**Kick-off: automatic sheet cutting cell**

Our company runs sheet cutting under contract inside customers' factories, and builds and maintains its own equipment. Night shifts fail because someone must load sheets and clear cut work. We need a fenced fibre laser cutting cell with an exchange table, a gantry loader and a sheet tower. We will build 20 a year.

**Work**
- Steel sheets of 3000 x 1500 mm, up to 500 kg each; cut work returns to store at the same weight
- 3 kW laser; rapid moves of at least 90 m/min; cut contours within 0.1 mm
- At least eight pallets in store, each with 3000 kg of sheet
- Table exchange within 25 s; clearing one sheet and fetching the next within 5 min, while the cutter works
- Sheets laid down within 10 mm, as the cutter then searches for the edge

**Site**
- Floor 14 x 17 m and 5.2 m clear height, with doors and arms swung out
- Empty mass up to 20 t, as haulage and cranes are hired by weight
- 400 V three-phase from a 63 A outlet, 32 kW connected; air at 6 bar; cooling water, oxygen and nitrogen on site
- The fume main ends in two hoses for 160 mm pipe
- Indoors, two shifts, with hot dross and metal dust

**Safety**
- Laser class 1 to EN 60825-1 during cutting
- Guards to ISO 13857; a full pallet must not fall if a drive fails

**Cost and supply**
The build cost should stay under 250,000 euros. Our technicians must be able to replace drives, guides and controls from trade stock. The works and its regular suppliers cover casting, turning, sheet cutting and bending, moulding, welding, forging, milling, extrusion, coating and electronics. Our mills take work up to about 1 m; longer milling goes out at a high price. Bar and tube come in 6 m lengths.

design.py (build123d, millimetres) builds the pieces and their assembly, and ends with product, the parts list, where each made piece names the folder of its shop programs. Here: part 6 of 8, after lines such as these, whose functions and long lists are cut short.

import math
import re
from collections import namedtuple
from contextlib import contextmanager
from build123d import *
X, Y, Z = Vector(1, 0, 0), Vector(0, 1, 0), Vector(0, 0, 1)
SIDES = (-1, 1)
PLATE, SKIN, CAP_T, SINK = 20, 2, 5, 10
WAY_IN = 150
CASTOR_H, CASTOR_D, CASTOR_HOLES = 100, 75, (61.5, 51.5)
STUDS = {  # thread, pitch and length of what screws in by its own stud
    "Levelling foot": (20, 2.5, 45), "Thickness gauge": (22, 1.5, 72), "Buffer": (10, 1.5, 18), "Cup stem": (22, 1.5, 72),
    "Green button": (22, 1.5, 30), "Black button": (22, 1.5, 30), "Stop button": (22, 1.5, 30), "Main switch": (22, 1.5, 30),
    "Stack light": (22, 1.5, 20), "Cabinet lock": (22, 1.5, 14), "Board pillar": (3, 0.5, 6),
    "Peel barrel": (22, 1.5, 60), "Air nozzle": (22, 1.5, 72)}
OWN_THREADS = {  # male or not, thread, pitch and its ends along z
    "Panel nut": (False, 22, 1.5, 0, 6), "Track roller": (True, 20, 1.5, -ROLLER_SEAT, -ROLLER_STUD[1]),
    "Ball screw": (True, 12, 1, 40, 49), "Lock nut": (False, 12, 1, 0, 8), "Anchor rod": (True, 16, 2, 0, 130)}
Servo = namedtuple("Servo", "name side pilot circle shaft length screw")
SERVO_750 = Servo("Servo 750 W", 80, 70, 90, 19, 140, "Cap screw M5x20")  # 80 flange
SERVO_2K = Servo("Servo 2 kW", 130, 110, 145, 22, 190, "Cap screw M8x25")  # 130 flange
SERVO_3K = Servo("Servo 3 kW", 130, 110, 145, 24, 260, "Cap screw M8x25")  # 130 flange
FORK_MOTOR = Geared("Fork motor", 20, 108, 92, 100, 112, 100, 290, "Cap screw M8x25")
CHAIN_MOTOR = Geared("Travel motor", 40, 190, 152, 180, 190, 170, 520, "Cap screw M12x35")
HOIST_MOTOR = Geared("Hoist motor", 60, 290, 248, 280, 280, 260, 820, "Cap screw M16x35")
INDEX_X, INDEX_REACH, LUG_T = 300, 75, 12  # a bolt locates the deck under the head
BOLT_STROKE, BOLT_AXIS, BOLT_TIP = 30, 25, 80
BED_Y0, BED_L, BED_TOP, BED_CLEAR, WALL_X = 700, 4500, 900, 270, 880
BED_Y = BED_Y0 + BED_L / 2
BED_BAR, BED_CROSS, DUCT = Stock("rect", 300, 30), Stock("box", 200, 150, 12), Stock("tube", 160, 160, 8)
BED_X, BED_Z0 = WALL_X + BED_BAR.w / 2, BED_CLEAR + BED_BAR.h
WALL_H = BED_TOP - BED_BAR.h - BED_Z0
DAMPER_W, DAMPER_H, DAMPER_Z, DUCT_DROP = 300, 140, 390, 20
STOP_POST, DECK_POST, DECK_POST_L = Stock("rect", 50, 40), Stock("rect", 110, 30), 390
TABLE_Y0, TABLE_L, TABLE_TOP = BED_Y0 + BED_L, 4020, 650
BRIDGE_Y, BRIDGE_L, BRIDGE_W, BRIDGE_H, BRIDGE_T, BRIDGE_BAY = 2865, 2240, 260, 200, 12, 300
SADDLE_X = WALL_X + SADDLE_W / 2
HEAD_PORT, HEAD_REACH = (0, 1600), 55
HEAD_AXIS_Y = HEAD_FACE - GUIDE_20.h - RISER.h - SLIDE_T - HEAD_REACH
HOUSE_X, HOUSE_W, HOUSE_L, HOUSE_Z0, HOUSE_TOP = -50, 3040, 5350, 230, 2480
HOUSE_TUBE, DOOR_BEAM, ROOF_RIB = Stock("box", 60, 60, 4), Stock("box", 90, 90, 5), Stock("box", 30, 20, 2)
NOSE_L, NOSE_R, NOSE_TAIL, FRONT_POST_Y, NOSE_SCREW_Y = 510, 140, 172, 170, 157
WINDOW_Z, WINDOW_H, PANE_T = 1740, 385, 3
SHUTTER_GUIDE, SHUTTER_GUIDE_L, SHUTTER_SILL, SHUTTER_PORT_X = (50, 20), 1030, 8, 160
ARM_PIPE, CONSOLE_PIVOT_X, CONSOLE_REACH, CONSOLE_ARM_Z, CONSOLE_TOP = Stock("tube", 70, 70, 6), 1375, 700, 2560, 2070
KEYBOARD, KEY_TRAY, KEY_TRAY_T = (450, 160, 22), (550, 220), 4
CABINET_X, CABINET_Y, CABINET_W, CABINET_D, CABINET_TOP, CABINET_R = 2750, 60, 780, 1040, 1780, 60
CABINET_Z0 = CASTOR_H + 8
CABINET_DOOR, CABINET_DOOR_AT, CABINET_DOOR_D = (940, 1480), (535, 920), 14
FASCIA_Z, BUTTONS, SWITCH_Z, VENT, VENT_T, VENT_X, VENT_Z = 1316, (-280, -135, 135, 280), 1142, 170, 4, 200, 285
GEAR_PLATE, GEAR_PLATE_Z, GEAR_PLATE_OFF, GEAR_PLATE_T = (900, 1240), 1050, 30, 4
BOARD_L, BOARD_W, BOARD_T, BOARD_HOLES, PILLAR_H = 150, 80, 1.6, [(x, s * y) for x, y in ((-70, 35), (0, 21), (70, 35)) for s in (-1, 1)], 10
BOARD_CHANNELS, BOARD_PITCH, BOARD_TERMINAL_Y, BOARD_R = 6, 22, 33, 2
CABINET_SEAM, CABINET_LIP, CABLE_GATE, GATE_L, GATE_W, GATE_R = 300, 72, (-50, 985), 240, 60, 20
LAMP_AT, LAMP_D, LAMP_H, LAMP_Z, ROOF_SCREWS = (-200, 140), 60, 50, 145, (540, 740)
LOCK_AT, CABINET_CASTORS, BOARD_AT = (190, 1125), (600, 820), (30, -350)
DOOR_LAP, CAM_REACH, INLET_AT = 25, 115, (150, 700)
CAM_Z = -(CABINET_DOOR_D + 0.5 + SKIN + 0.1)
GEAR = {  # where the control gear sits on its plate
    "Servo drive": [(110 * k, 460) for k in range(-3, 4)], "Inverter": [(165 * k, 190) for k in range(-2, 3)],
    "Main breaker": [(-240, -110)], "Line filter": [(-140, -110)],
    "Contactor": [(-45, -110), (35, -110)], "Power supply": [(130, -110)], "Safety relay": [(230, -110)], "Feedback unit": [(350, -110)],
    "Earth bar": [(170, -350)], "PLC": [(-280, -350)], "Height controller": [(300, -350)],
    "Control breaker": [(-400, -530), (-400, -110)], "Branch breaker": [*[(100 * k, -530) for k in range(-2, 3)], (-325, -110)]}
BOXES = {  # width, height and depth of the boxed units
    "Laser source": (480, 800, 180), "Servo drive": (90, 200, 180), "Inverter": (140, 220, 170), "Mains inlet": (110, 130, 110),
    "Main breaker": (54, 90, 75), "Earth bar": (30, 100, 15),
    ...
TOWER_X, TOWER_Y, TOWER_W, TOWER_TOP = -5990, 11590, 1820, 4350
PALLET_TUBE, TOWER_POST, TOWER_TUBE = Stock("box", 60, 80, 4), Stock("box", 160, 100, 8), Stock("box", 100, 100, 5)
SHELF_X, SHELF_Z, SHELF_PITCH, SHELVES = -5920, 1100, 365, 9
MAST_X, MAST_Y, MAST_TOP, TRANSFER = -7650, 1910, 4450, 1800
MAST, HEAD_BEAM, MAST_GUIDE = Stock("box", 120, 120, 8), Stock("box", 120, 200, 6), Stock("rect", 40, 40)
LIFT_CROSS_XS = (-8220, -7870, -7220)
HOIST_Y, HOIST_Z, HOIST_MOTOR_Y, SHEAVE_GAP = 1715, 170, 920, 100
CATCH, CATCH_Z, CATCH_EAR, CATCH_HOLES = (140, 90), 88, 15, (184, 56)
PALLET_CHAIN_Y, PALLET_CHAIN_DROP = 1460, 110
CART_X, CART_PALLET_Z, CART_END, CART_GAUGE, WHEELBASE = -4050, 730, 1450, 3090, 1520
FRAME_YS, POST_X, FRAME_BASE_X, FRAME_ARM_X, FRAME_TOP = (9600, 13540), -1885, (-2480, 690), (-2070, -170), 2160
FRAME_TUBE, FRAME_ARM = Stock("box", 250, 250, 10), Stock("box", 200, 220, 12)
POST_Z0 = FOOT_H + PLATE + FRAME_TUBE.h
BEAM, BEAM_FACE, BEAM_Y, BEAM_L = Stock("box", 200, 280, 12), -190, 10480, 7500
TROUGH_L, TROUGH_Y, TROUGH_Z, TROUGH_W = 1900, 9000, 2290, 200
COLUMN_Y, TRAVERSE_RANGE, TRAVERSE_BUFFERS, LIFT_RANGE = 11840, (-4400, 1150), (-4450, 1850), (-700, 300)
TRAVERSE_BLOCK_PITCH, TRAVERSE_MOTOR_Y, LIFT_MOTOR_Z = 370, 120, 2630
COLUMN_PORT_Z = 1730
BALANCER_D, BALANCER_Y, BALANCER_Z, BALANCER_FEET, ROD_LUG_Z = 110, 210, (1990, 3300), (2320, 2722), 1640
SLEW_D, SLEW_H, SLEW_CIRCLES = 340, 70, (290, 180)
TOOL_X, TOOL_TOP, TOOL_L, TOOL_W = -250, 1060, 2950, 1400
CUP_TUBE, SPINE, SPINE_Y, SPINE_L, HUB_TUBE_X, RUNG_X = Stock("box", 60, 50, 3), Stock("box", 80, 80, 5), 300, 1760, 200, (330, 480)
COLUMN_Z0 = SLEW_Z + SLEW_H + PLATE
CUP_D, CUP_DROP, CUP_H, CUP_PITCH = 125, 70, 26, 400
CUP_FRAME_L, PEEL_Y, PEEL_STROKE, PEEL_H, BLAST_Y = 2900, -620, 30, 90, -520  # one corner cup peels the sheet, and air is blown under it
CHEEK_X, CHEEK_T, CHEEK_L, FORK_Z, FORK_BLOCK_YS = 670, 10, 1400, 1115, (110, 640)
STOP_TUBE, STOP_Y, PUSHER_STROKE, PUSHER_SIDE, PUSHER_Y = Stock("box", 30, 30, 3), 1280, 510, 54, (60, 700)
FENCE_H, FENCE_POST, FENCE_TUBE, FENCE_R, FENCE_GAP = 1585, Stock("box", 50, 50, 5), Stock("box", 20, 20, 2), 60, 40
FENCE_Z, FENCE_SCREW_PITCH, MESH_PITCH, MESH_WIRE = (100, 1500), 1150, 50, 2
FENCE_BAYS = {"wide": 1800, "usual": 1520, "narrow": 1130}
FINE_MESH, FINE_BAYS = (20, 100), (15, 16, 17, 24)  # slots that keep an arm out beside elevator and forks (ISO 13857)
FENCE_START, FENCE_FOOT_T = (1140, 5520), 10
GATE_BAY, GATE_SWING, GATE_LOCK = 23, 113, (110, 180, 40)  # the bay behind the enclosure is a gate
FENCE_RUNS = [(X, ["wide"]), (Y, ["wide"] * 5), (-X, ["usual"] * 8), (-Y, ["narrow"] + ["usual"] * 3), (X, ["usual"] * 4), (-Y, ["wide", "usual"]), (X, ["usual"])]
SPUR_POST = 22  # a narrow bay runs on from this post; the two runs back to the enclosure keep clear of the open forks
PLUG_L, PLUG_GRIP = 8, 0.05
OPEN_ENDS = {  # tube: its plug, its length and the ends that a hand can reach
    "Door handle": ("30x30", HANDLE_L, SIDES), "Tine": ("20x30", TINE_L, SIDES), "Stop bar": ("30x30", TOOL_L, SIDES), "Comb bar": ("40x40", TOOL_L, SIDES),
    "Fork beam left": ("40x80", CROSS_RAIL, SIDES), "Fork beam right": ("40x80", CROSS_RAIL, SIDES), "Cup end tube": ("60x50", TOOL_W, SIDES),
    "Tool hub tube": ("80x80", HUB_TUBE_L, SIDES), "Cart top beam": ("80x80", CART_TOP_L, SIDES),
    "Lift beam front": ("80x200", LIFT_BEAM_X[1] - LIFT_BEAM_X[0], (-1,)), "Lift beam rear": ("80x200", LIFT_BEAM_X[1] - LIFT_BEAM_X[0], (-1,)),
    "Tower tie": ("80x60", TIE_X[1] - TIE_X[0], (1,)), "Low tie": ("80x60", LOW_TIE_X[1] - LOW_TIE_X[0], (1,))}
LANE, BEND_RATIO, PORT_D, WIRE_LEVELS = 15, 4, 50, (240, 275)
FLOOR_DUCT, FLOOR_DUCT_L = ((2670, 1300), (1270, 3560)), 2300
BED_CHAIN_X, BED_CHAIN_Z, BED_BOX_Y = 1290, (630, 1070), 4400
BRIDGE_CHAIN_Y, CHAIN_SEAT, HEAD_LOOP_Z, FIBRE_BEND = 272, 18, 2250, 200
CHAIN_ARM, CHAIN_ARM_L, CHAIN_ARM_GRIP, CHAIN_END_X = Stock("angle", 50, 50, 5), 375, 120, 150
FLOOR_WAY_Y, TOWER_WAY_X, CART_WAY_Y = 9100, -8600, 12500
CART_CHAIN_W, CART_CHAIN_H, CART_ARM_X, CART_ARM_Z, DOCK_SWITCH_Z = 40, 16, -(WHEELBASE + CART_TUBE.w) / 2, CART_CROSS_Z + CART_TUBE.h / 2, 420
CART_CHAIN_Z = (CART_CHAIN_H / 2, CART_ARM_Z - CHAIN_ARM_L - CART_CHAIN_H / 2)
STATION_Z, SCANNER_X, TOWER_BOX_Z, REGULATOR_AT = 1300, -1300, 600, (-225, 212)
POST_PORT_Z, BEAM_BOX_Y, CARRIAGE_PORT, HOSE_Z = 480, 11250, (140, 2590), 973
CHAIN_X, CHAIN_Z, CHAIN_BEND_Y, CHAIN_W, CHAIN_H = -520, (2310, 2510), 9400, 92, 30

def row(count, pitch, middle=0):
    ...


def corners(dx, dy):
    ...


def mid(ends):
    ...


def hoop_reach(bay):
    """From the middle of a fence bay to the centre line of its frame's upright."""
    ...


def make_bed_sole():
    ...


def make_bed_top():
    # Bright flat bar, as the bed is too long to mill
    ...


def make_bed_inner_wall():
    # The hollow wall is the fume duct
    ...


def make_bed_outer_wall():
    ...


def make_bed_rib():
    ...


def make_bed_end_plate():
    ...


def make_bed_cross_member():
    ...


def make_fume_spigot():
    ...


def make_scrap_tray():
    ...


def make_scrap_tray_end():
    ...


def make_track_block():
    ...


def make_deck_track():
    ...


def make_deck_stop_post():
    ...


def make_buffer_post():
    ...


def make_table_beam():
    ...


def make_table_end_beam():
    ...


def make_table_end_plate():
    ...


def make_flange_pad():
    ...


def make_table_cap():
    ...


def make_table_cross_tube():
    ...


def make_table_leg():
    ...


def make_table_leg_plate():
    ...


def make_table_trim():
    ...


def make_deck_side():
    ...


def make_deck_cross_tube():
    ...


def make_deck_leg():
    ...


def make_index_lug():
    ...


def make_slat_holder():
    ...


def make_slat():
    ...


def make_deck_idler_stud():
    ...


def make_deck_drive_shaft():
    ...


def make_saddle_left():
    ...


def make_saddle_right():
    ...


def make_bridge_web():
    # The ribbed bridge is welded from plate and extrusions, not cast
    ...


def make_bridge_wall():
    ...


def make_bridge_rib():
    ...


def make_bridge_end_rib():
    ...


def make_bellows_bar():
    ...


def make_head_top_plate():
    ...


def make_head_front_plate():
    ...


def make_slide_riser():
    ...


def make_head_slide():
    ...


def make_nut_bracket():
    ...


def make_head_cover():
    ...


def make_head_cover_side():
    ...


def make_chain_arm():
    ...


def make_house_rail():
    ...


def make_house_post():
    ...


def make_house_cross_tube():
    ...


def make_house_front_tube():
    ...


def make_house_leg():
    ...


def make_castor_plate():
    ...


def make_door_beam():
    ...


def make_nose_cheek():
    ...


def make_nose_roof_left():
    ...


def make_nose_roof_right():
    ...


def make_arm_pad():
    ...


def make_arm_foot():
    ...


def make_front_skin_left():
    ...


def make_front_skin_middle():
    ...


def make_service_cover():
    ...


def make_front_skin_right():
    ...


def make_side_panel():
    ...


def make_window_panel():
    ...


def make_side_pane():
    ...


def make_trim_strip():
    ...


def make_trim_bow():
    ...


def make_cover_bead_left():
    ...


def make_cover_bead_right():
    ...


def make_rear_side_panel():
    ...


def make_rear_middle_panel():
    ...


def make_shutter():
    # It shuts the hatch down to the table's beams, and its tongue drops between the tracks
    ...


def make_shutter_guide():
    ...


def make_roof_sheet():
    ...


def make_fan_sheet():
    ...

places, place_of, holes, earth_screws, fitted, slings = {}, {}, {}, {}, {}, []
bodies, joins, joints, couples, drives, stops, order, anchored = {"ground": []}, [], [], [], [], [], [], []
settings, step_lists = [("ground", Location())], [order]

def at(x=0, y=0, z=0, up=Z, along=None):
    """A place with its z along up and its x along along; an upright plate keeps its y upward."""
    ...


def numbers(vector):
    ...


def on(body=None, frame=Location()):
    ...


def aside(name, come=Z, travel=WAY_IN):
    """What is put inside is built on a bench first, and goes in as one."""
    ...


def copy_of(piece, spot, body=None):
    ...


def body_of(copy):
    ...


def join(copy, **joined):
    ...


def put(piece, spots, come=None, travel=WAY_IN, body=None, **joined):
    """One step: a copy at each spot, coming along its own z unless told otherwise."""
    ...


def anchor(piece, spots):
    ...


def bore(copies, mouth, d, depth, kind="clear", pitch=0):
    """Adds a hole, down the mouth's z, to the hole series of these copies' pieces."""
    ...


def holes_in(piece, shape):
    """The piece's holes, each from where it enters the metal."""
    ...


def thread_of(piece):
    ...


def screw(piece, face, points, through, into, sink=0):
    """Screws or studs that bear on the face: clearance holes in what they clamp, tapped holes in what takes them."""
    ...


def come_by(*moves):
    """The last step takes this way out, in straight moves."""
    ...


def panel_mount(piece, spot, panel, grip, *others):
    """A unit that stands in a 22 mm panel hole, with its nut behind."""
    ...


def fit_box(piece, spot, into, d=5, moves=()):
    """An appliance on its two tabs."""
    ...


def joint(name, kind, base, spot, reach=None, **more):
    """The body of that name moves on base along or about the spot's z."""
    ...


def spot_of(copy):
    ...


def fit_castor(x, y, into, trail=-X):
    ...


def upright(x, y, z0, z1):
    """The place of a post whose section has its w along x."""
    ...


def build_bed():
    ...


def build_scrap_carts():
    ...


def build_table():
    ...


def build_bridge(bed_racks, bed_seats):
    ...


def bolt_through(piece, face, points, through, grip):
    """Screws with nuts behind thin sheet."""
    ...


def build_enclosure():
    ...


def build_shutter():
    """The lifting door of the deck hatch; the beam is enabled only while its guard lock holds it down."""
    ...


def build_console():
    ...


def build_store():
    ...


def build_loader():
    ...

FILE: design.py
def build_cabinet():
    inside, face = CABINET_W / 2 - SKIN, CABINET_W / 2
    with on(frame=Pos(CABINET_X, CABINET_Y)), aside("cabinet"):
        floor = put("Cabinet floor", at(0, CABINET_D / 2, CASTOR_H))
        left = put("Cabinet left side", at(-face, up=X), come=-X, weld=floor)
        plate = put("Gear plate", at(-inside, CABINET_D / 2, GEAR_PLATE_Z, X, Z), weld=left)
        front = put("Cabinet front", at(), come=X, weld=[floor, left])
        back = put("Cabinet back", at(), come=X, weld=[floor, left, front])
        frame = put("Cabinet door frame", at(inside, up=X), weld=[floor, front, back])
        door_y, door_z = CABINET_DOOR_AT
        hinge = at(face + 9, door_y + CABINET_DOOR[0] / 2 + 8, door_z)
        knuckles = [hinge * Pos(0, 0, z) for z in row(2, 1100)]
        anchored.extend(fit_castor(x, CABINET_D / 2 + y, floor, X) for x, y in corners(*CABINET_CASTORS))
        put("Gate grommet", at(*CABLE_GATE, CABINET_Z0), travel=20, snap=floor)
        put("Cabinet rain strip", at(face, door_y, CABINET_TOP - 55, X), glue=frame)
        fascia = put("Cabinet fascia", at(0, 0, FASCIA_Z, -Y), glue=front)
        for x, piece in zip(BUTTONS, ["Green button"] + ["Black button"] * 3):
            panel_mount(piece, at(x, -PANE_T, FASCIA_Z, -Y), [fascia, front], PANE_T + SKIN)
        knob = panel_mount("Main switch", at(0, 0, SWITCH_Z, -Y), front, SKIN)
        put("Switch block", spot_of(knob), come=Y, clamp=knob)
        spot = at(INLET_AT[0], CABINET_D, INLET_AT[1], Y)
        bore(back, spot, PORT_D, SKIN)
        bolt_through("Button screw M6x12", spot * Pos(0, 0, 3), [(0, v) for v in row(2, BOXES["Mains inlet"][1] + 18)], [put("Mains inlet", spot), back], 3 + SKIN)
        for s in SIDES:
            fan = put("Filter fan", at(s * VENT_X, 0, VENT_Z, -Y))
            bolt_through("Button screw M6x12", at(s * VENT_X, -VENT_T, VENT_Z, -Y), corners(VENT - 20, VENT - 20), [fan, front], VENT_T + SKIN)
        for y, sheet in zip(row(2, ROOF_SCREWS[1], CABINET_D / 2), (front, back)):  # they blank the holes for lifting eyes
            bolt_through("Button screw M8x12", at(0, y, CABINET_TOP), [(x, 0) for x in row(2, ROOF_SCREWS[0])], sheet, SKIN)
        spot = at(*LAMP_AT, CABINET_TOP)
        panel_mount("Stack light", spot, front, SKIN)
        step_lists[-1][-2]["put"] += [copy_of(piece, spot * Pos(0, 0, LAMP_Z + k * LAMP_H)) for k, piece in enumerate(("Green lamp", "Amber lamp", "Red lamp", "Sounder"))]
        fit_box("Laser source", at(0, CABINET_D / 2, CABINET_Z0), floor, 6, (120 * Z, CABINET_W * X))
        panel = at(GEAR_PLATE_OFF - inside, CABINET_D / 2, GEAR_PLATE_Z, X)
        for piece, points in GEAR.items():
            for point in points:
                fit_box(piece, panel * Pos(*point), plate, 4)
        seat = panel * Pos(*BOARD_AT)
        pillars = screw("Board pillar", seat, BOARD_HOLES, [], plate)
        board = put("IO board", seat * Pos(0, 0, PILLAR_H))
        for point, pillar in zip(BOARD_HOLES, pillars):
            screw("Cap screw M3x6", seat * Pos(0, 0, PILLAR_H + BOARD_T), [point], board, pillar)
        with on("cabinet door"), aside("cabinet door", X):
            door = put("Cabinet door", at(face + 0.5, door_y, door_z, X, Z))
            put("Hinge eye half", knuckles, come=Y, weld=door)
            put("Hinge pin half", knuckles, come=-Z, travel=40, body="ground", weld=frame)  # welded on with the door in its place
            put("Door gasket", at(face, door_y, door_z, X), come=-X, glue=door)
            spot = at(face + 0.5 + CABINET_DOOR_D, *LOCK_AT, X)
            lock = panel_mount("Cabinet lock", spot, door, SKIN, ("Lock lever", "cabinet latch"))
            with on("cabinet latch"):
                screw("Button screw M4x10", spot * at(z=CAM_Z - 6, up=-Z), [(0, 0)], put("Lock cam", spot, come=-X), "Lock lever-1")
        come_by(30 * Y, WAY_IN * X)
        joint("cabinet door", "hinge", "ground", hinge, (0, 185), lifts_off=True, after={"cabinet latch": 90})
        joint("cabinet latch", "hinge", "cabinet door", spot, (0, 90), holds_by=[lock, "Lock lever-1"])


def build_duct():
    start, end = map(Vector, FLOOR_DUCT)
    heading = (end - start).normalized()
    anchor("Floor duct", at(*(start + heading * (FLOOR_DUCT_L / 2 + 50)), along=heading))


def fence_frame(size, mesh):
    hoops = [put(f"Fence hoop {size}", at(along=-X))]
    hoops.append(put(f"Fence hoop {size}", at(), weld=hoops[0]))
    put(f"{mesh} {size}", at(z=FENCE_TUBE.h / 2), weld=hoops)
    return hoops


def build_panel(name, size, mesh, posts):
    reach, ys = hoop_reach(FENCE_BAYS[size]), row(2, FENCE_SCREW_PITCH)
    with aside(name, Z, 60):
        hoops = fence_frame(size, mesh)
        for s in SIDES:
            put("Fence spacer", [at(s * (reach + (FENCE_TUBE.w + FENCE_GAP) / 2), y) for y in ys])
    for s, hoop, post in zip(SIDES, hoops, posts):  # each head passes the tube's inner wall and bears on the outer one
        seat = at(s * (reach + FENCE_TUBE.w / 2 - FENCE_TUBE.wall), up=-s * X)
        screw("Cap screw M5x50", seat, [(y, 0) for y in ys], hoop, post, FENCE_TUBE.w - FENCE_TUBE.wall)
        come_by(-75 * s * X, -40 * Z)


def build_gate(size, mesh, posts):
    hinge = at(hoop_reach(FENCE_BAYS[size]) + (FENCE_TUBE.w + FENCE_GAP) / 2, up=Y, along=X)
    knuckles = [hinge * Pos(0, 0, z) for z in row(2, 900)]
    put("Gate hinge pin", knuckles, come=-X, weld=posts[1])
    with on("gate"), aside("gate"):
        hoops = fence_frame(size, mesh)
        put("Gate hinge eye", knuckles, come=X, weld=hoops[1])
    come_by(40 * Y, WAY_IN * Z)
    spot = at(-FENCE_BAYS[size] / 2, 300, -FENCE_POST.h / 2, -Z, -X)
    lock = put("Gate lock", spot)
    screw("Cap screw M5x50", spot * Pos(0, 0, GATE_LOCK[2]), [(0, y) for y in row(2, 140)], lock, posts[0])
    joint("gate", "hinge", "ground", hinge, (0, GATE_SWING), lifts_off=True)
    stops.append({"joint": "gate", "at": 0, "between": [hoops[0], lock]})


def build_fence():
    bays = [(k, *bay) for k, bay in enumerate((heading, size) for heading, sizes in FENCE_RUNS for size in sizes)] + [(SPUR_POST, X, "narrow")]
    stations = [Vector(*FENCE_START)]
    for start, heading, size in bays:
        stations.append(stations[start] + heading * FENCE_BAYS[size])
    feet = anchor("Fence foot", [at(p.X, p.Y) for p in stations])
    spots = [upright(p.X, p.Y, FENCE_FOOT_T, FENCE_H - CAP_T) for p in stations]
    lock_post = put("Lock post", spots.pop(GATE_BAY), come=Z)
    posts = [put("Lock post", spots[0], come=Z), *put("Fence post", spots[1:], come=Z)]
    posts.insert(GATE_BAY, lock_post)
    caps = put("Fence post cap", [at(p.X, p.Y, FENCE_H - CAP_T) for p in stations])
    for foot, post, cap in zip(feet, posts, caps):
        join(post, weld=[foot, cap])
    for k, (start, heading, size) in enumerate(bays):
        middle, mesh = (stations[start] + stations[k + 1]) / 2, "Fine mesh" if k in FINE_BAYS else "Fence mesh"
        with on(frame=at(middle.X, middle.Y, mid(FENCE_Z), heading.cross(Z), heading)):
            if k == GATE_BAY:
                build_gate(size, mesh, (posts[start], posts[k + 1]))
            else:
                build_panel(f"fence panel {k + 1}", size, mesh, (posts[start], posts[k + 1]))
    for name, k, out in (("table stop", 0, Y), ("gate stop", GATE_BAY, X)):
        fitted[name] = fit_box("Stop station", at(*(stations[k] + out * FENCE_POST.w / 2 + Z * STATION_Z), out), posts[k])


def plug_tubes():
    for tube, (size, length, ends) in OPEN_ENDS.items():
        for number, place in enumerate(places[tube], 1):
            copy = f"{tube}-{number}"
            for s in ends:
                put(f"Tube plug {size}", place * at(s * length / 2, up=s * X), travel=PLUG_L + 10, body=body_of(copy), press=copy)


bed_racks, bed_seats = build_bed()
build_table()
build_bridge(bed_racks, bed_seats)
build_enclosure()
build_console()
build_store()
build_loader()
build_shutter()
build_scrap_carts()
build_cabinet()
build_duct()
plug_tubes()
build_fence()


#
# Supply rails
#   400 V 3~ 63 A  mains inlet > main switch > main breaker > line filter > contactors 1 and 2 > branch breakers 1 to 5, all in 16 mm2;
#                  branch breaker 6 and both control breakers hang on the main breaker, in 16 mm2 too
#   400 V 3~ 25 A  in 4 mm2: branch breaker 1 > servo drives 1 to 4 (5.5 kW, 10 A)    2 > inverters 1 to 3 (6.8 kW, 12 A)
#                  3 > servo drives 5 to 7 (5.4 kW, 10 A)    4 > inverters 4 and 5 (10.5 kW, 19 A)    5 > feedback unit (8 A)
#   DC link        inverter 4 > feedback unit, which returns the 5.6 kW of a sinking full pallet to the mains
#   400 V 3~ 25 A  branch breaker 6 > laser source, in 4 mm2
#   400 V 3~ 6 A   control breaker 1 > power supply
#   400 V 3~ 6 A   control breaker 2 > six roof fans in a chain
#   earth          mains inlet > earth bar > cabinet door, and bed > enclosure, loader > tower; every motor cable has its earth core
#   24 V 20 A      power supply > PLC, safety relay, height controller, IO board, console, field boxes
#   air, 6 bar     supply panel > 12 bore > balance regulator > balancers;  > 8 bore > ejectors, and dump valve > pushers, peeler, nozzle;  > shutter
# Commands
#   EtherCAT: PLC > servo drives 1 to 7 > inverters 5 to 1    height controller > servo drive 4    PLC > laser source: gate, modulation, power
# Motors, each on one screened cable with cores for power, brake and encoder, which its drive guards against overload
#   servo drives 1, 2: bridge, left and right, 4 x 2.5 mm2    3: head carriage, 1.5    4: head height with brake, 1.5
#   servo drive 5: traverse, 2.5    6: lift with brake, 2.5    7: swivel, 1
#   inverter 1: exchange, 1.5    2: forks, 1    3: cart, 1.5    4: hoist, 4    5: extractor, 1.5; each switches its motor's brake
# Sensors and valves, on field boxes that hang on the PLC's bus and carry the safety relay's signals too
#   bed box: bridge and carriage limit switches, door lock, shutter lock and valve, deck bolts, gate lock, two stop stations, gas valve, eight dampers
#   beam box: traverse limit switches, two stop stations    tower box: hoist limit switches, slack-chain switches, the cart's dock switch, stop station
#   tool box: three ejectors with vacuum switches, dump valve, valve block, thickness gauge
#   PLC: the elevator's height sensor; the cart's pallet lock, on two cores of its motor's cable    height controller: nozzle sensor and focus motor
#   IO board: four buttons, stack light, two filter fans
# Stop circuit: the console's stop button, five stop stations (gate, table, both loader posts, tower), two area scanners, door lock and gate lock
#   open the safety relay. At once it takes the enable off the laser source, opens the dump valve and has every drive brake; 0.5 s later it takes
#   their torque off, drops both contactors and lets the elevator's safety gears grip. The cups keep their vacuum. Door and gate stay locked
#   until all stands still, and the reset is at the gate. An open shutter blocks the beam. A slack chain, a hoist limit switch, or a platform
#   that sinks faster than 200 mm/s trips the safety gears at once.

CABLE, SIGNAL, FIBRE, HOSE, EARTH = "black rubber", "#555555 rubber", "#e0c020 plastic", "#2a62c4 plastic", "#7fae2a plastic"
CHAIN_BAND = "black plastic"
GATE = Vector(CABINET_X + CABLE_GATE[0], CABINET_Y + CABLE_GATE[1])
CONSOLE_X, ARM_Z = CONSOLE_PIVOT_X + CONSOLE_REACH, FRAME_TOP - FRAME_ARM.h / 2
REAR_MAST_Y, BEHIND_BED = TOWER_Y + MAST_Y, TABLE_Y0 + 30  # nothing lies under the bed, where the dross falls
WAYS = {  # the corners of each cable way; a name hands it on to that body
    "floor": ["ground", (GATE.X, GATE.Y, 420), (GATE.X, GATE.Y, LANE), (GATE.X, FLOOR_DUCT[0][1] - 60, LANE), (*FLOOR_DUCT[1], LANE),
              (FLOOR_DUCT[1][0], FLOOR_DUCT[1][1] + 300, LANE)],
    "supplies": ["ground", (-1370, 4700, 420), (-1370, BEHIND_BED, 420), (-1370, BEHIND_BED, LANE), (1130, BEHIND_BED, LANE), (1330, 5000, 45), (1330, 4300, 45)],

    "behind bed": ["ground", (1230, 4800, 50), (1150, BEHIND_BED + 50, 45), (-1260, BEHIND_BED + 50, 45), (-1260, BEHIND_BED + 50, 300), (-1260, 4850, 300)],
    "bed chain": ["ground", (BED_CHAIN_X, 3950, LANE), *[(BED_CHAIN_X, y, BED_CHAIN_Z[0]) for y in (3950, BED_Y - 50)],
                  *[(BED_CHAIN_X, BRIDGE_Y - 1150, z) for z in BED_CHAIN_Z], "bridge", (BED_CHAIN_X, BRIDGE_Y - BRIDGE_W / 2, BED_CHAIN_Z[1])],
    "bridge chain": ["bridge", *[(x, BRIDGE_Y + 180, BED_CHAIN_Z[1]) for x in (BED_CHAIN_X, 800)],
                     *[(x, BRIDGE_Y + BRIDGE_CHAIN_Y, BED_CHAIN_Z[1]) for x in (400, CHAIN_END_X, -550)], (-550, BRIDGE_Y + BRIDGE_CHAIN_Y, HEAD_PORT[1]),
                     "head carriage", (CHAIN_END_X, BRIDGE_Y + BRIDGE_CHAIN_Y, HEAD_PORT[1])],
    "head port": ["head carriage", (240, BRIDGE_Y + BRIDGE_CHAIN_Y, HEAD_PORT[1]), *[(x, BRIDGE_Y, HEAD_PORT[1]) for x in (240, 40)]],
    "head loop": ["head carriage", *[(400, BRIDGE_Y + BRIDGE_CHAIN_Y, z) for z in (HEAD_PORT[1], HEAD_LOOP_Z)],  # a free arch that rolls as the head sinks
                  "head height", *[(0, BRIDGE_Y + HEAD_AXIS_Y, z) for z in (HEAD_LOOP_Z, 1680)]],
    "under table": ["ground", (1220, 4800, LANE), (1220, 5390, LANE), (-200, 5390, LANE), (-200, 8300, LANE), (-1400, 8300, LANE),
                    (-1400, FLOOR_WAY_Y, LANE), (-1700, FLOOR_WAY_Y, LANE)],
    "post": ["ground", (POST_X, FLOOR_WAY_Y, LANE), (POST_X, FLOOR_WAY_Y + 170, LANE), (POST_X, FLOOR_WAY_Y + 170, POST_PORT_Z), (POST_X, FRAME_YS[0], POST_PORT_Z),
             (POST_X, FRAME_YS[0], ARM_Z), (CHAIN_X, FRAME_YS[0], ARM_Z), (CHAIN_X, FRAME_YS[0] + 220, ARM_Z), (CHAIN_X, FRAME_YS[0] + 220, TROUGH_Z - 85),
             (CHAIN_X, TROUGH_Y + TROUGH_L - 50, TROUGH_Z - 85)],
    "trough end": ["ground", *[(CHAIN_X, TROUGH_Y + TROUGH_L + 90, z) for z in (TROUGH_Z - 85, CHAIN_Z[0])]],
    "beam chain": ["ground", (CHAIN_X, TROUGH_Y + TROUGH_L - 50, CHAIN_Z[0]), *[(CHAIN_X, CHAIN_BEND_Y, z) for z in CHAIN_Z],
                   "traverse", (CHAIN_X, COLUMN_Y - 150, CHAIN_Z[1])],
    "hood": ["traverse", (CHAIN_X, COLUMN_Y, CHAIN_Z[1]), (CHAIN_X + 60, COLUMN_Y, CARRIAGE_PORT[1]), (-215, COLUMN_Y, CARRIAGE_PORT[1]),
             *[(x, COLUMN_Y + CARRIAGE_PORT[0], CARRIAGE_PORT[1]) for x in (-215, -85)], (-85, COLUMN_Y + CARRIAGE_PORT[0], 2150)],
    "lift loop": ["lift", (-85, COLUMN_Y + CARRIAGE_PORT[0], 1580), (-240, COLUMN_Y, 1370)],
    "column": ["lift", (-125, COLUMN_Y, 1370), (-125, COLUMN_Y, COLUMN_PORT_Z), (0, COLUMN_Y, COLUMN_PORT_Z), (0, COLUMN_Y + 27, COLUMN_Z0),
               "swivel", (0, COLUMN_Y + 27, TOOL_TOP - 30)],
    "tower": ["ground", (TOWER_WAY_X, FLOOR_WAY_Y, LANE), (TOWER_WAY_X, TOWER_Y + 1380, LANE)],
    "mast loop": ["ground", (TOWER_WAY_X, REAR_MAST_Y, LANE), (MAST_X - 260, REAR_MAST_Y, LANE), (MAST_X - 80, REAR_MAST_Y, 260), (MAST_X - 80, REAR_MAST_Y, 2500),
                  (MAST_X - 200, REAR_MAST_Y, 2500), (MAST_X - 200, REAR_MAST_Y, 500), (MAST_X - 400, REAR_MAST_Y, 500), "elevator", (MAST_X - 400, REAR_MAST_Y, 990)],
    "cart chain": ["ground", *[(x, y, CART_CHAIN_Z[0]) for x, y in ((-7200, FLOOR_WAY_Y), (-7200, CART_WAY_Y - 250), (-2700, CART_WAY_Y - 250), (-2700, CART_WAY_Y))],
                   (-2900, CART_WAY_Y, CART_CHAIN_Z[0]), *[(-6150, CART_WAY_Y, z) for z in CART_CHAIN_Z],
                   "cart", (CART_X + CART_ARM_X, CART_WAY_Y, CART_CHAIN_Z[1])],
    "console": ["ground", (BED_CHAIN_X, 3900, LANE), (BED_CHAIN_X, 3900, 320), (BED_CHAIN_X, 300, 320), (BED_CHAIN_X, 300, 450), (CONSOLE_PIVOT_X, NOSE_SCREW_Y, 600),
                (CONSOLE_PIVOT_X, NOSE_SCREW_Y, HOUSE_TOP - 50), "console", (CONSOLE_PIVOT_X, NOSE_SCREW_Y, CONSOLE_ARM_Z), (CONSOLE_X, NOSE_SCREW_Y, CONSOLE_ARM_Z),
                (CONSOLE_X, NOSE_SCREW_Y, CONSOLE_TOP - 100)],
    "roof": ["ground", (1420, BED_BOX_Y + 100, 750), (1420, BED_BOX_Y + 100, 2380), (1100, BED_BOX_Y + 100, 2380)]}
MOVING_BENDS = {"bed chain": 200, "bridge chain": 200, "head loop": 200, "beam chain": 100, "mast loop": 100, "cart chain": 90}  # radii
leads = []


def plug(copy, point, out, reach=60):
    """A terminal in a copy's own coordinates, and the straight that leaves it."""
    return [body_of(copy), *[(place_of[copy] * Pos(Vector(point) + out * k)).position for k in (0, reach)]]


def terminal(copy, pole=0, reach=60):
    """A place on a boxed unit's terminal strip, pole running from -1 to 1."""
    w, h, d = BOXES[copy.rpartition("-")[0]]
    return plug(copy, (0.25 * w * pole, -0.3 * h, d + 8), Z, reach)


def gear_terminal(copy, pole=0, level=WIRE_LEVELS[0]):
    return terminal(copy, pole, level - BOXES[copy.rpartition("-")[0]][2] - 8)


def switch_tail(copy, side):
    return plug(copy, (0, side * BOXES[copy.rpartition("-")[0]][1] / 2, 17), side * Y, 40)


def earth(frame):
    copy = earth_screws[frame]
    return plug(copy, (0, 0, 0.55 * thread_of(copy.rpartition("-")[0])[0]), Z)


def motor_plug(motor, number):
    if isinstance(motor, Servo):
        return plug(f"{motor.name} case-{number}", (motor.side / 2 + 18, 0, motor.length - 30), X)
    return plug(f"{motor.name} case-{number}", (mid((0.75 * motor.housing, 0.8 * motor.length)), 0, motor.width / 2 + 4 + 2 * motor.motor / 3), Z)


def lead(d, finish, start, *route):
    """A cable from one terminal to another, by named ways and by corners of its own."""
    end = route[-1]
    leads.append((d, finish, [start, *route[:-1], [end[0], *end[:0:-1]]]))


def from_cabinet(d, finish, copy, pole, *route):
    start = gear_terminal(copy, pole, WIRE_LEVELS[1])
    lead(d, finish, start, [(start[-1].X, start[-1].Y, 520)], "floor", *route)


def energy_chain(route, width, d):
    """The side bands of an energy chain that lies along a way."""
    first, second = [Vector(corner) for corner in route if not isinstance(corner, str)][:2]
    for across in row(2, width):
        shift = Z.cross(second - first).normalized() * across
        leads.append((d, CHAIN_BAND, [[corner if isinstance(corner, str) else Vector(corner) + shift for corner in route]]))


def wire_cabinet():
    servos, inverters, breakers = [[f"{piece}-{k + 1}" for k in range(len(GEAR[piece]))] for piece in ("Servo drive", "Inverter", "Branch breaker")]

    def chain(d, finish, pole, *units):
        for a, b in zip(units, units[1:]):
            lead(d, finish, gear_terminal(a, pole), gear_terminal(b, pole))

    for phase in (-1, 0, 1):  # three single cores of 16 mm2
        chain(8, CABLE, phase, "Control breaker-1", "Control breaker-2", "Branch breaker-6", "Main breaker-1", "Line filter-1", "Contactor-1", "Contactor-2", *breakers[4::-1])
    for breaker, group in zip(breakers, (servos[:4], inverters[:3], servos[4:], inverters[3:], ["Feedback unit-1"])):
        chain(16, CABLE, 0, breaker, *group)  # 4 x 4 mm2
    chain(12, CABLE, -1, inverters[3], "Feedback unit-1")  # 2 x 4 mm2
    chain(10, CABLE, 0, "Control breaker-1", "Power supply-1")
    chain(5, CABLE, -1, "Power supply-1", "PLC-1", "Height controller-1", "Safety relay-1", "Contactor-1")
    chain(5, CABLE, -1, "Safety relay-1", "Contactor-2")
    chain(6, SIGNAL, 1, "PLC-1", *servos, *inverters[::-1])  # EtherCAT
    chain(5, SIGNAL, 0.65, "Safety relay-1", *inverters[::-1], *servos)  # stop and safe torque off, two channels
    chain(5, SIGNAL, 0.5, "PLC-1", "Safety relay-1")
    chain(6, SIGNAL, -0.5, "Height controller-1", servos[3])
    lead(6, SIGNAL, gear_terminal("PLC-1", 0.75), terminal("Laser source-1", -0.25))
    poles = [plug("Switch block-1", (s * 18, 0, -90), -Z, 100) for s in SIDES]
    lead(22, CABLE, plug("Mains inlet-1", (0, 5, 0), -Z, 150), poles[1])  # 4 x 16 mm2
    lead(22, CABLE, poles[0], gear_terminal("Main breaker-1"))
    lead(8, EARTH, plug("Mains inlet-1", (0, -14, 0), -Z, 100), gear_terminal("Earth bar-1"))
    x, y = CABINET_X + CABINET_W / 2 - 40, CABINET_Y + CABINET_D - 120  # the door's earth lead hangs in a loop beside the hinges
    lead(4, EARTH, gear_terminal("Earth bar-1", 1), [(x, y, 700), (x, y, 450), "cabinet door", (x, y - 100, 450), (x, y - 100, 900)],
         plug("Cabinet lock-1", (11, 0, -11), X, 30))
    lead(16, CABLE, gear_terminal("Branch breaker-6"), terminal("Laser source-1", -1))
    lead(5, SIGNAL, gear_terminal("Safety relay-1", 1), terminal("Laser source-1", -0.5))

    def board(k, side):
        return plug("IO board-1", (row(BOARD_CHANNELS, BOARD_PITCH)[k], side * BOARD_TERMINAL_Y, BOARD_T), Z, WIRE_LEVELS[0])

    lead(5, CABLE, gear_terminal("Power supply-1", 1), board(0, 1))
    lead(5, SIGNAL, gear_terminal("PLC-1", 1), board(1, 1))
    for k, copy in enumerate(["Green button-1", "Black button-1", "Black button-2", "Black button-3"]):
        lead(4, SIGNAL, board(k + 2, 1), plug(copy, (0, 0, -STUDS["Green button"][2]), -Z, 20) + [Vector(CABINET_X, CABINET_Y + 70, FASCIA_Z - 60)])
    # the stack light's eight cores fan out to the first four outputs
    lead(8, SIGNAL, board(1, -1), [(CABINET_X - 60, CABINET_Y + LAMP_AT[1], CABINET_TOP - 80)], plug("Stack light-1", (0, 0, -STUDS["Stack light"][2]), -Z))
    for k in (1, 2):
        lead(4, SIGNAL, board(k + 3, -1), plug(f"Filter fan-{k}", (0, (VENT - 45) / 2, -30), Y))


def wire_head(box, panel):
    head = ["bed chain", "bridge chain"]
    energy_chain(["ground", *WAYS["bed chain"][3:]], 140, CHAIN_H)
    energy_chain(["bridge", *WAYS["bridge chain"][4:]], CHAIN_W, 16)
    for k, x in enumerate((-BRIDGE_L / 2 - 80, BED_CHAIN_X), 1):
        end = motor_plug(SERVO_2K, k)
        across = [(u, BRIDGE_Y, BED_CHAIN_Z[1]) for u in (BED_CHAIN_X, x)] * (x < 0)
        from_cabinet(14, CABLE, f"Servo drive-{k}", -1, "bed chain", across + [(x, end[-1].Y, z) for z in (BED_CHAIN_Z[1], end[1].Z)], end)
        from_cabinet(12, CABLE, f"Servo drive-{k + 2}", -1, *head, "head port", motor_plug(SERVO_750, k))
    from_cabinet(6, SIGNAL, "Height controller-1", 0, *head, "head loop", plug("Cutting head-1", (0, -38, 350), -Y, 28))
    # the fibre keeps FIBRE_BEND all the way: it passes the cabinet's floor aslant, lies on top of the bundle, and comes down into the head from above
    start, x, y, z = terminal("Laser source-1", 1, 250), GATE.X + 40, GATE.Y - 50, 37
    lead(8, FIBRE, start, [(x, y, start[-1].Z), (x, y, z), (x - 70, FLOOR_DUCT[0][1], z), (*FLOOR_DUCT[1], z)], *head, "head loop", plug("Cutting head-1", (0, 0, 450), Z))
    for k, s in enumerate(SIDES):  # cooling water, flow and return; oxygen and nitrogen
        lead(6, HOSE, terminal(panel, -0.3 * k), "supplies", *head, "head loop", plug("Cutting head-1", (s * 38, 0, 350), s * X, 30))
        lead(14, HOSE, terminal("Laser source-1", k / 2, 200), "floor", "behind bed", [(-1380, 4650, 330)], terminal(panel, -0.65 - 0.12 * s, 90))
        lead(8, HOSE, terminal(panel, 0.3 + 0.2 * k), "supplies", *head, "head port", terminal("Gas valve-1", -1 + 0.5 * k))
    lead(8, HOSE, terminal("Gas valve-1", 1), [(u, BRIDGE_Y - 48, HEAD_PORT[1]) for u in (20, 400)], "head loop", plug("Cutting head-1", (45, -25, 300), X, 45))
    lead(5, SIGNAL, terminal(box, -1), *head, "head port", terminal("Gas valve-1"))
    for k, s in enumerate(SIDES):
        end = switch_tail(f"Limit switch-{k + 3}", -1)
        turns = [(BED_CHAIN_X, BRIDGE_Y - 30, BED_CHAIN_Z[1]), *[(s * SADDLE_X, BRIDGE_Y - 30, z) for z in (BED_CHAIN_Z[1], end[-1].Z)]]
        lead(5, SIGNAL, terminal(box, -1), "bed chain", turns + [(s * SADDLE_X, end[-1].Y, end[-1].Z)], end)


def wire_cutter():
    box, panel, beside = "Field box-1", "Supply panel-1", WALL_X + BED_BAR.w + 30
    wire_head(box, panel)
    from_cabinet(12, CABLE, "Inverter-1", -1, [(1150, 5330, 6), (-1230, 5330, 6), (-1230, 5600, 6)], motor_plug(CHAIN_MOTOR, 1))
    from_cabinet(10, SIGNAL, "PLC-1", -0.5, terminal(box, -0.8))
    from_cabinet(8, EARTH, "Earth bar-1", -1, earth("bed"))
    lead(8, EARTH, earth("bed"), earth("enclosure"))
    lead(8, EARTH, earth("bed"), "under table", earth("loader"))
    lead(8, EARTH, earth("loader"), [(POST_X, FLOOR_WAY_Y, LANE)], [(MAST_X, FLOOR_WAY_Y + 40, LANE)], earth("tower"))
    lead(6, SIGNAL, terminal(box, -0.6), "under table", plug("Gate lock-1", (0, -GATE_LOCK[1] / 2, 20), -Y, 980))
    lead(5, SIGNAL, plug("Gate lock-1", (-40, 70, GATE_LOCK[2]), Z), terminal(fitted["gate stop"], 0, 40))
    end = terminal(fitted["table stop"], 0, 30)
    lead(5, SIGNAL, terminal(box, 0.9), [(beside + 40, 4800, 45), (beside, end[-1].Y, 45), (end[-1].X, end[-1].Y, 45)], end)
    from_cabinet(6, SIGNAL, "Safety relay-1", 0, terminal(box, -0.4))
    for k, s in enumerate(SIDES):
        end = switch_tail(f"Limit switch-{k + 1}", -s)
        lead(5, SIGNAL, terminal(box, -0.2), [(BED_CHAIN_X, BED_BOX_Y, 750)] + [(beside - 20, y, BED_TOP + 17) for y in (BED_BOX_Y, end[-1].Y)], end)
    for k, place in enumerate(places["Damper"], 1):
        end = plug(f"Damper-{k}", (0, 0, 0), -Z, beside - WALL_X)
        lead(6, SIGNAL, terminal(box, k / 10), "behind bed" if place.position.X < 0 else [(beside + 40, BED_BOX_Y, DAMPER_Z)], end)
    for name in ("lower deck bolt", "upper deck bolt"):
        x, z = INDEX_X + DECK_POST.w, BED_Z0 + WALL_H / 2
        turns = [(beside + 40, 4100, z - 120), (beside, BED_Y0 - 60, z - 120), (x, BED_Y0 - 60, z), (x, BED_Y0 + 80, z)]
        lead(5, SIGNAL, terminal(box, -0.9), turns, plug(fitted[name], (-50, 30, BOLT_AXIS), Y, 90))
    fans = [plug(f"Roof fan-{k}", (0, 0, 25), -Z, 125) for k in (6, 4, 2, 1, 3, 5)]
    from_cabinet(8, CABLE, "Control breaker-2", 0.5, [(1370, BED_BOX_Y + 100, 100)], "roof", fans[0])
    for fan, next_fan in zip(fans, fans[1:]):
        lead(8, CABLE, fan, next_fan)
    lead(5, SIGNAL, terminal(box), "roof", [(1100, 100, 2380), (800, 33, 2380)], switch_tail(fitted["door lock"], -1))
    valve, z = fitted["shutter valve"], HOUSE_TOP - SKIN - HOUSE_TUBE.h / 2
    lead(5, SIGNAL, terminal(box, 1), "behind bed", [(-1420, 4700, 400)], terminal(valve, 1))
    lead(8, CABLE, terminal(panel, 0.65), terminal(valve, 0.4))
    for k, s in enumerate(SIDES):
        x = HOUSE_X + SHUTTER_PORT_X + 3.5 * s
        turns = [(-1400, 4140, z + 4 * s), (-1400, HOUSE_L - 150, z + 4 * s), *[(x, y, z) for y in row(2, 300, HOUSE_L)]]
        lead(6, CABLE, terminal(valve, -0.4 - 0.6 * k), turns, plug(fitted["shutter cylinder"], (s * PUSHER_STROKE / 2, 0, PUSHER_SIDE), Z, 40))
    end = switch_tail(fitted["shutter lock"], 1)
    lead(5, SIGNAL, terminal(box, -0.1), [(1200, 4800, 6), (1150, 5300, 6), (-1000, 5300, 6), *[(-1000, end[-1].Y, z) for z in (6, end[1].Z)]], end)
    from_cabinet(10, SIGNAL, "PLC-1", -0.2, "console", plug("Screen-1", (0, 150, 0), -Z, 80))
    lead(5, SIGNAL, plug("Screen-1", (9, 150, 0), -Z, 30), plug("Stop button-1", (0, 0, -STUDS["Stop button"][2]), -Z, 25))
    lead(4, SIGNAL, plug("Screen-1", (-9, 150, 0), -Z, 30), plug("Keyboard-1", (-100, KEYBOARD[1] / 2, 10), Y, 100))


def wire_loader():
    feed = ["under table", "post", "trough end", "beam chain"]
    tool, beam_box, tool_box, valve = ["hood", "lift loop", "column"], "Field box-2", fitted["Tool box"], fitted["Valve block"]
    from_cabinet(14, CABLE, "Servo drive-5", -1, *feed, [(CHAIN_X, COLUMN_Y + TRAVERSE_MOTOR_Y, CHAIN_Z[1])], motor_plug(SERVO_2K, 3))
    from_cabinet(14, CABLE, "Servo drive-6", -1, *feed, [(CHAIN_X - 20, COLUMN_Y, CHAIN_Z[1])], motor_plug(SERVO_3K, 1))
    from_cabinet(10, CABLE, "Servo drive-7", -1, *feed, *tool[:2], plug("Slew housing-1", (-340, SLEW_D / 2 + 15, 38), -X))
    end = motor_plug(FORK_MOTOR, 1)
    from_cabinet(10, CABLE, "Inverter-2", -1, *feed, *tool, [(-100, COLUMN_Y - 100, HOSE_Z), (-mid(RUNG_X), end[1].Y, HOSE_Z), (-mid(RUNG_X), end[1].Y, FORK_Z)], end[:2])
    from_cabinet(8, CABLE, "PLC-1", 0.2, *feed[:2], terminal(beam_box, 1))
    lead(8, CABLE, terminal(beam_box, 0.5), "beam chain", *tool, [(-75, COLUMN_Y + 130, TOOL_TOP + 25)], plug(tool_box, (0, -BOXES["Tool box"][1] / 2, 25), -Y, 40))
    ports = [plug(f"Balancer cap-{k}", (-BALANCER_D / 2 - 3, 0, 15), -X, 52) for k in (1, 3)]
    # the balancers and the tool each have a hose of their own; the wide one climbs the back of the post
    behind, outside = [(-1400, 4700, 450), (-1400, BEHIND_BED - 40, 450), (-1400, BEHIND_BED - 40, 8), (-1300, 5600, 8), (-1300, FLOOR_WAY_Y - 100, 40)], POST_X + 215
    climb = [(outside, FRAME_YS[0] - 200, 40), (outside, FRAME_YS[0] - 200, POST_PORT_Z), (outside, FRAME_YS[0] + 130, POST_PORT_Z),
             (outside, FRAME_YS[0] + 130, ARM_Z - 60), (CHAIN_X - 90, FRAME_YS[0] + 130, ARM_Z - 60), (CHAIN_X - 40, FRAME_YS[0] + 400, TROUGH_Z - 85)]
    lead(16, CABLE, terminal("Supply panel-1", 1, 110), behind + climb, *feed[2:], [(CHAIN_X, COLUMN_Y + REGULATOR_AT[1], z) for z in (CHAIN_Z[1], 2700)],
         terminal("Balance regulator-1", 0, 90))
    lead(12, CABLE, plug("Balance regulator-1", (-BOXES["Balance regulator"][0] / 2, -20, 45), -X, 35),
         [(-85, COLUMN_Y + CARRIAGE_PORT[0] + 14, CARRIAGE_PORT[1] - 15), (-100, COLUMN_Y + CARRIAGE_PORT[0] + 20, 2150)], ports[1])
    lead(12, CABLE, *ports)  # the rear balancer's port has a tee for the front one
    lead(10, CABLE, terminal("Supply panel-1", 0.8, 110), [Vector(corner) + X * 20 for corner in behind], *feed[1:], *tool, [(75, COLUMN_Y - 130, TOOL_TOP - 10)],
         plug("Dump valve-1", (0, BOXES["Dump valve"][1] / 2, 25), Y, 40))
    energy_chain(WAYS["beam chain"], CHAIN_W, CHAIN_H)
    for k, s in enumerate(SIDES):
        end = switch_tail(fitted["traverse switch", s], s)
        turn_y, back = BEAM_Y + s * (BEAM_L / 2 - 15), BEAM_FACE - BEAM.w - 25
        lead(5, SIGNAL, terminal(beam_box, -k), [(back, BEAM_BOX_Y + s * 200, TROUGH_Z - 60), (back, turn_y, TROUGH_Z - 60), (back, turn_y, end[1].Z), (end[1].X, turn_y, end[1].Z)], end)
        end = terminal(fitted["loader stop", FRAME_YS[k]], 1)
        turns = [(back, BEAM_BOX_Y + s * 200, TROUGH_Z - 70), (back, end[-1].Y, TROUGH_Z - 70), (end[-1].X, end[-1].Y, FRAME_TOP)]
        lead(5, SIGNAL, terminal(beam_box, -0.3 - 0.3 * k), turns, end)

    def under_tool(d, start, end, inward):
        hop = end[-1] + inward * 60
        lead(d, CABLE, start, [(start[-1].X, start[-1].Y, HOSE_Z), (hop.X, hop.Y, HOSE_Z), hop], end)

    def outlet(copy, x=0):
        return plug(copy, (x, BOXES[copy.rpartition("-")[0]][1] / 2, 25), Y, 50)

    for k in (1, 2, 3):
        for d, source, y in ((5, tool_box, -20), (6, "Dump valve-1", 20)):  # the ejectors' air is taken ahead of the dump valve
            under_tool(d, outlet(source, 15 * k - 45), plug(f"Ejector-{k}", (BOXES["Ejector"][0] / 2, y, 25), X, 20), Y)
    for d, start, end in ((8, outlet("Dump valve-1", 45), outlet(valve, -37)), (5, outlet(tool_box, 15), outlet("Dump valve-1", 25)), (5, outlet(tool_box, -45), outlet(valve, -28))):
        under_tool(d, start, end, Y)
    for x, z in ((-20, 8), (-10, PEEL_H - 12)):
        under_tool(6, outlet(valve, x), plug("Peel barrel-1", (0, 25, z), Y, 30), X)
    under_tool(6, outlet(valve), plug("Air nozzle-1", (0, 0, -STUDS["Air nozzle"][2]), -Z, 28), X)
    end = plug("Peel rod-1", (0, 0, PEEL_H + 10), Z, 50)
    under_tool(6, plug("Ejector-1", (BOXES["Ejector"][0] / 2, -45, 25), X, 50), end, X)
    under_tool(5, outlet(tool_box, 30), plug("Thickness gauge-1", (0, 0, -STUDS["Thickness gauge"][2]), -Z, 28), X)
    for k in range(1, 5):
        for s in SIDES:  # a hose to each end
            end = plug(f"Pusher barrel-{k}", (s * PUSHER_STROKE / 2 - 25, 0, PUSHER_SIDE), Z, 20)
            under_tool(6, outlet(valve, 10 * k + 3 * s), end, X * math.copysign(1, end[1].X))
    for k, place in enumerate(places["Cup stem"]):
        x, y = place.position.X - TOOL_X, place.position.Y - COLUMN_Y
        zone = 1 + (x > -CUP_PITCH - 1) + (x > CUP_PITCH + 1)
        under_tool(6, plug(f"Ejector-{zone}", (BOXES["Ejector"][0] / 2, -45, 25), X, 50), plug(f"Cup stem-{k + 1}", (0, 0, -STUDS["Cup stem"][2]), -Z, 28),
                   -Y * math.copysign(1, y) if abs(y) > SPINE_Y else -X * math.copysign(1, x))


def wire_store():
    from_cabinet(12, CABLE, "Inverter-3", -1, "under table", "cart chain", [(CART_X + CART_ARM_X + 150, CART_WAY_Y, CART_CHAIN_Z[1])], motor_plug(CHAIN_MOTOR, 2))
    energy_chain(["ground", *WAYS["cart chain"][5:]], CART_CHAIN_W, CART_CHAIN_H)
    from_cabinet(16, CABLE, "Inverter-4", -1, "under table", "tower", motor_plug(HOIST_MOTOR, 1))
    from_cabinet(12, CABLE, "Inverter-5", -1, "under table", "tower", "mast loop", motor_plug(CHAIN_MOTOR, 3))
    from_cabinet(6, SIGNAL, "PLC-1", 0.5, "under table", "tower", "mast loop", terminal("Height sensor-1"))
    start, end = motor_plug(CHAIN_MOTOR, 2), plug(fitted["pallet bolt"], (-70, 0, BOLT_AXIS), -X, 250)
    lead(5, SIGNAL, start, [(start[-1].X, start[-1].Y, end[-1].Z)], end)
    gears = [plug(f"Safety gear-{k}", (s * (CATCH_HOLES[0] / 2 + 18), 0, 8), s * X, 110) for k, s in enumerate(SIDES, 1)]
    from_cabinet(6, SIGNAL, "Safety relay-1", -0.5, "under table", "tower", "mast loop", gears[1])
    lead(6, SIGNAL, gears[0], [(LIFT_CROSS_XS[1], TOWER_Y + s * HOIST_Y, SHELF_Z - PALLET_CHAIN_DROP) for s in SIDES], gears[1])
    scanners = [terminal(f"Area scanner-{k}", 0, 40) for k in (1, 2)]
    from_cabinet(6, SIGNAL, "Safety relay-1", 0.3, "under table", scanners[0])
    lead(6, SIGNAL, scanners[0], [(SCANNER_X + 100, end[-1].Y, POST_Z0 + 10) for end in scanners], scanners[1])
    box, x, y = fitted["tower box"], MAST_X - MAST.w / 2 - 20, TOWER_Y - MAST_Y
    from_cabinet(8, CABLE, "PLC-1", 0, "under table", [(MAST_X - 300, FLOOR_WAY_Y, LANE), (MAST_X - 300, y, LANE)], terminal(box, 1))
    lead(5, SIGNAL, terminal(box, 0.6), terminal(fitted["tower stop"]))
    end = switch_tail(fitted["dock switch"], -1)
    beside = end[-1].X - TOWER_POST.w - 40
    turns = [(MAST_X - 260, y, 10), (MAST_X - 260, y - 260, 10), *[(beside, y - 260, z) for z in (10, end[-1].Z)], (beside, end[-1].Y, end[-1].Z)]
    lead(5, SIGNAL, terminal(box, -0.4), turns, end)
    for s in SIDES:
        end = switch_tail(fitted["hoist switch", s], -s)
        lead(5, SIGNAL, terminal(box, 0.2 * s), [(x, y + 45, z) for z in (TOWER_BOX_Z + 200, end[-1].Z - 100)] * (s > 0), end)
        end = switch_tail(fitted["slack switch", s], 1)
        lead(5, SIGNAL, terminal(box, -0.8 + 0.2 * s), [(MAST_X - 280, y, 10), (MAST_X - 280, end[1].Y, 10), (MAST_X - 220, end[1].Y, end[1].Z)], end)


def in_lane(route, lane, count):
    """The corners of one cable in a bundle that lies two deep."""
    points = [Vector(corner) for corner in route if not isinstance(corner, str)]
    runs = [(b - a).normalized() for a, b in zip(points, points[1:])]
    side = next(Z.cross(run).normalized() for run in runs + [Y] if abs(run.Z) < 0.99)
    offset = side * row((count + 1) // 2, LANE)[lane // 2] + runs[0].cross(side) * row(min(count, 2), LANE)[lane % 2]
    moved = [points[0] + offset]
    for point, a, b in zip(points[1:], runs, runs[1:] + runs[-1:]):
        offset -= a * (offset.dot(a + b) / a.dot(a + b))
        moved.append(point + offset)
    return [corner if isinstance(corner, str) else moved.pop(0) for corner in route]


def laid(number):
    """A cable's stations: its ends, and the start and end of the bend at each corner."""
    d, finish, route = leads[number]
    points, owners, radii, body = [], [], [], None
    for part in route:
        radius = BEND_RATIO * d
        if isinstance(part, str):
            radius = MOVING_BENDS.get(part, radius)
            users = [k for k, other in enumerate(leads) if part in other[2]]
            part = in_lane(WAYS[part], users.index(number), len(users))
        if finish in (FIBRE, CHAIN_BAND):
            radius = FIBRE_BEND
        for corner in part:
            if isinstance(corner, str):
                body = corner
            else:
                points.append(Vector(corner))
                owners.append(body)
                radii.append(radius)
    runs = [(b - a).normalized() for a, b in zip(points, points[1:])]
    wanted = [0, *[max(d, r * math.tan(math.radians(a.get_angle(b) / 2))) for a, b, r in zip(runs, runs[1:], radii[1:])], 0]
    room = [min(1, 0.95 * (points[k + 1] - points[k]).length / (wanted[k] + wanted[k + 1] + 0.1)) for k in range(len(runs))]
    stations = [(owners[0], points[0], runs[0])]
    for k in range(1, len(runs)):
        cut = wanted[k] * min(room[k - 1:k + 1])
        stations += [(owners[k], points[k] - runs[k - 1] * cut, runs[k - 1]), (owners[k], points[k] + runs[k] * cut, runs[k])]
    stations.append((owners[-1], points[-1], runs[-1]))
    return {"d": d, "finish": finish, "through": [[owner, numbers(point), numbers(run)] for owner, point, run in stations]}


wire_cabinet()
wire_cutter()
wire_loader()
wire_store()
cables = [laid(number) for number in range(len(leads))]


def made(folder, material, finish):
    return {"folder": folder, "material": material, "finish": finish}


def bought(name, material, finish, grams, **more):
    return {"bought": name, "material": material, "finish": finish, "grams": grams, **more}


def with_threads(shapes, pieces):
    """Adds each bought unit's tapped holes and its own stud."""
    for piece, entry in pieces.items():
        threads = [{"male": False, "d": hole.d, "pitch": hole.pitch, "from": numbers(hole.at), "to": numbers(hole.at + hole.along * hole.depth)}
                   for hole in (holes_in(piece, shapes[piece]) if "bought" in entry else []) if hole.pitch]
        if piece in STUDS:
            d, pitch, length = STUDS[piece]
            threads.append({"male": True, "d": d, "pitch": pitch, "from": [0, 0, 0], "to": [0, 0, -length]})
        if piece in OWN_THREADS:
            male, d, pitch, start, end = OWN_THREADS[piece]
            threads.append({"male": male, "d": d, "pitch": pitch, "from": [0, 0, start], "to": [0, 0, end]})
        if threads:
            entry["threads"] = threads
    return pieces


def from_base(base="ground"):
    """The joints, each after the one that carries it."""
    return [j for first in joints if first["on"] == base for j in [first, *from_base(first["moves"])]]


if __name__ == "__main__":
    shapes = {}

    def copies(piece, shape):
        shapes[piece] = shape
        return [shape.moved(place) for place in places[piece]]

    assembly = Compound(children=[
        *copies("Bed sole", make_bed_sole()),  # Bed sole
        *copies("Bed top", make_bed_top()),  # Bed top
        *copies("Bed inner wall", make_bed_inner_wall()),  # Bed inner wall
        *copies("Bed outer wall", make_bed_outer_wall()),  # Bed outer wall
        *copies("Bed rib", make_bed_rib()),  # Bed rib
        *copies("Bed end plate", make_bed_end_plate()),  # Bed end plate
        *copies("Bed cross member", make_bed_cross_member()),  # Bed cross member
        *copies("Fume spigot", make_fume_spigot()),  # Fume spigot
        *copies("Scrap tray", make_scrap_tray()),  # Scrap tray
        *copies("Scrap tray end", make_scrap_tray_end()),  # Scrap tray end
        *copies("Track block", make_track_block()),  # Track block
        *copies("Deck track", make_deck_track()),  # Deck track
        *copies("Deck stop post", make_deck_stop_post()),  # Deck stop post
        *copies("Buffer post", make_buffer_post()),  # Buffer post
        *copies("Table beam", make_table_beam()),  # Table beam
        *copies("Table end beam", make_table_end_beam()),  # Table end beam
        *copies("Table end plate", make_table_end_plate()),  # Table end plate
        *copies("Flange pad", make_flange_pad()),  # Flange pad
        *copies("Table cap", make_table_cap()),  # Table cap
        *copies("Table cross tube", make_table_cross_tube()),  # Table cross tube
        *copies("Table leg", make_table_leg()),  # Table leg
        *copies("Table leg plate", make_table_leg_plate()),  # Table leg plate
        *copies("Table trim", make_table_trim()),  # Table trim
        *copies("Deck side", make_deck_side()),  # Deck side
        *copies("Deck cross tube", make_deck_cross_tube()),  # Deck cross tube
        *copies("Deck leg", make_deck_leg()),  # Deck leg
        *copies("Index lug", make_index_lug()),  # Index lug
        *copies("Slat holder", make_slat_holder()),  # Slat holder
        *copies("Slat", make_slat()),  # Slat
        *copies("Deck idler stud", make_deck_idler_stud()),  # Deck idler stud
        *copies("Deck drive shaft", make_deck_drive_shaft()),  # Deck drive shaft
        *copies("Saddle left", make_saddle_left()),  # Saddle left
        *copies("Saddle right", make_saddle_right()),  # Saddle right
        *copies("Bridge web", make_bridge_web()),  # Bridge web
        *copies("Bridge wall", make_bridge_wall()),  # Bridge wall
        *copies("Bridge rib", make_bridge_rib()),  # Bridge rib
        *copies("Bridge end rib", make_bridge_end_rib()),  # Bridge end rib
        *copies("Bellows bar", make_bellows_bar()),  # Bellows bar
        *copies("Head top plate", make_head_top_plate()),  # Head top plate
        *copies("Head front plate", make_head_front_plate()),  # Head front plate
        *copies("Slide riser", make_slide_riser()),  # Slide riser
        *copies("Head slide", make_head_slide()),  # Head slide
        *copies("Nut bracket", make_nut_bracket()),  # Nut bracket
        *copies("Head cover", make_head_cover()),  # Head cover
        *copies("Head cover side", make_head_cover_side()),  # Head cover side
        *copies("Chain arm", make_chain_arm()),  # Chain arm
        *copies("House rail", make_house_rail()),  # House rail
        *copies("House post", make_house_post()),  # House post
        *copies("House cross tube", make_house_cross_tube()),  # House cross tube
        *copies("House front tube", make_house_front_tube()),  # House front tube
        *copies("House leg", make_house_leg()),  # House leg
        *copies("Castor plate", make_castor_plate()),  # Castor plate
        *copies("Door beam", make_door_beam()),  # Door beam
        *copies("Nose cheek", make_nose_cheek()),  # Nose cheek
        *copies("Nose roof left", make_nose_roof_left()),  # Nose roof left
        *copies("Nose roof right", make_nose_roof_right()),  # Nose roof right
        *copies("Arm pad", make_arm_pad()),  # Arm pad
        *copies("Arm foot", make_arm_foot()),  # Arm foot
        *copies("Front skin left", make_front_skin_left()),  # Front skin left
        *copies("Front skin middle", make_front_skin_middle()),  # Front skin middle
        *copies("Service cover", make_service_cover()),  # Service cover
        *copies("Front skin right", make_front_skin_right()),  # Front skin right
        *copies("Side panel", make_side_panel()),  # Side panel
        *copies("Window panel", make_window_panel()),  # Window panel
        *copies("Side pane", make_side_pane()),  # Side pane
        *copies("Trim strip", make_trim_strip()),  # Trim strip
        *copies("Trim bow", make_trim_bow()),  # Trim bow
        *copies("Cover bead left", make_cover_bead_left()),  # Cover bead left
        *copies("Cover bead right", make_cover_bead_right()),  # Cover bead right
        *copies("Rear side panel", make_rear_side_panel()),  # Rear side panel
        *copies("Rear middle panel", make_rear_middle_panel()),  # Rear middle panel
        *copies("Shutter", make_shutter()),  # Shutter

        *copies("Shutter guide", make_shutter_guide()),  # Shutter guide
        *copies("Roof sheet", make_roof_sheet()),  # Roof sheet
        *copies("Fan sheet", make_fan_sheet()),  # Fan sheet
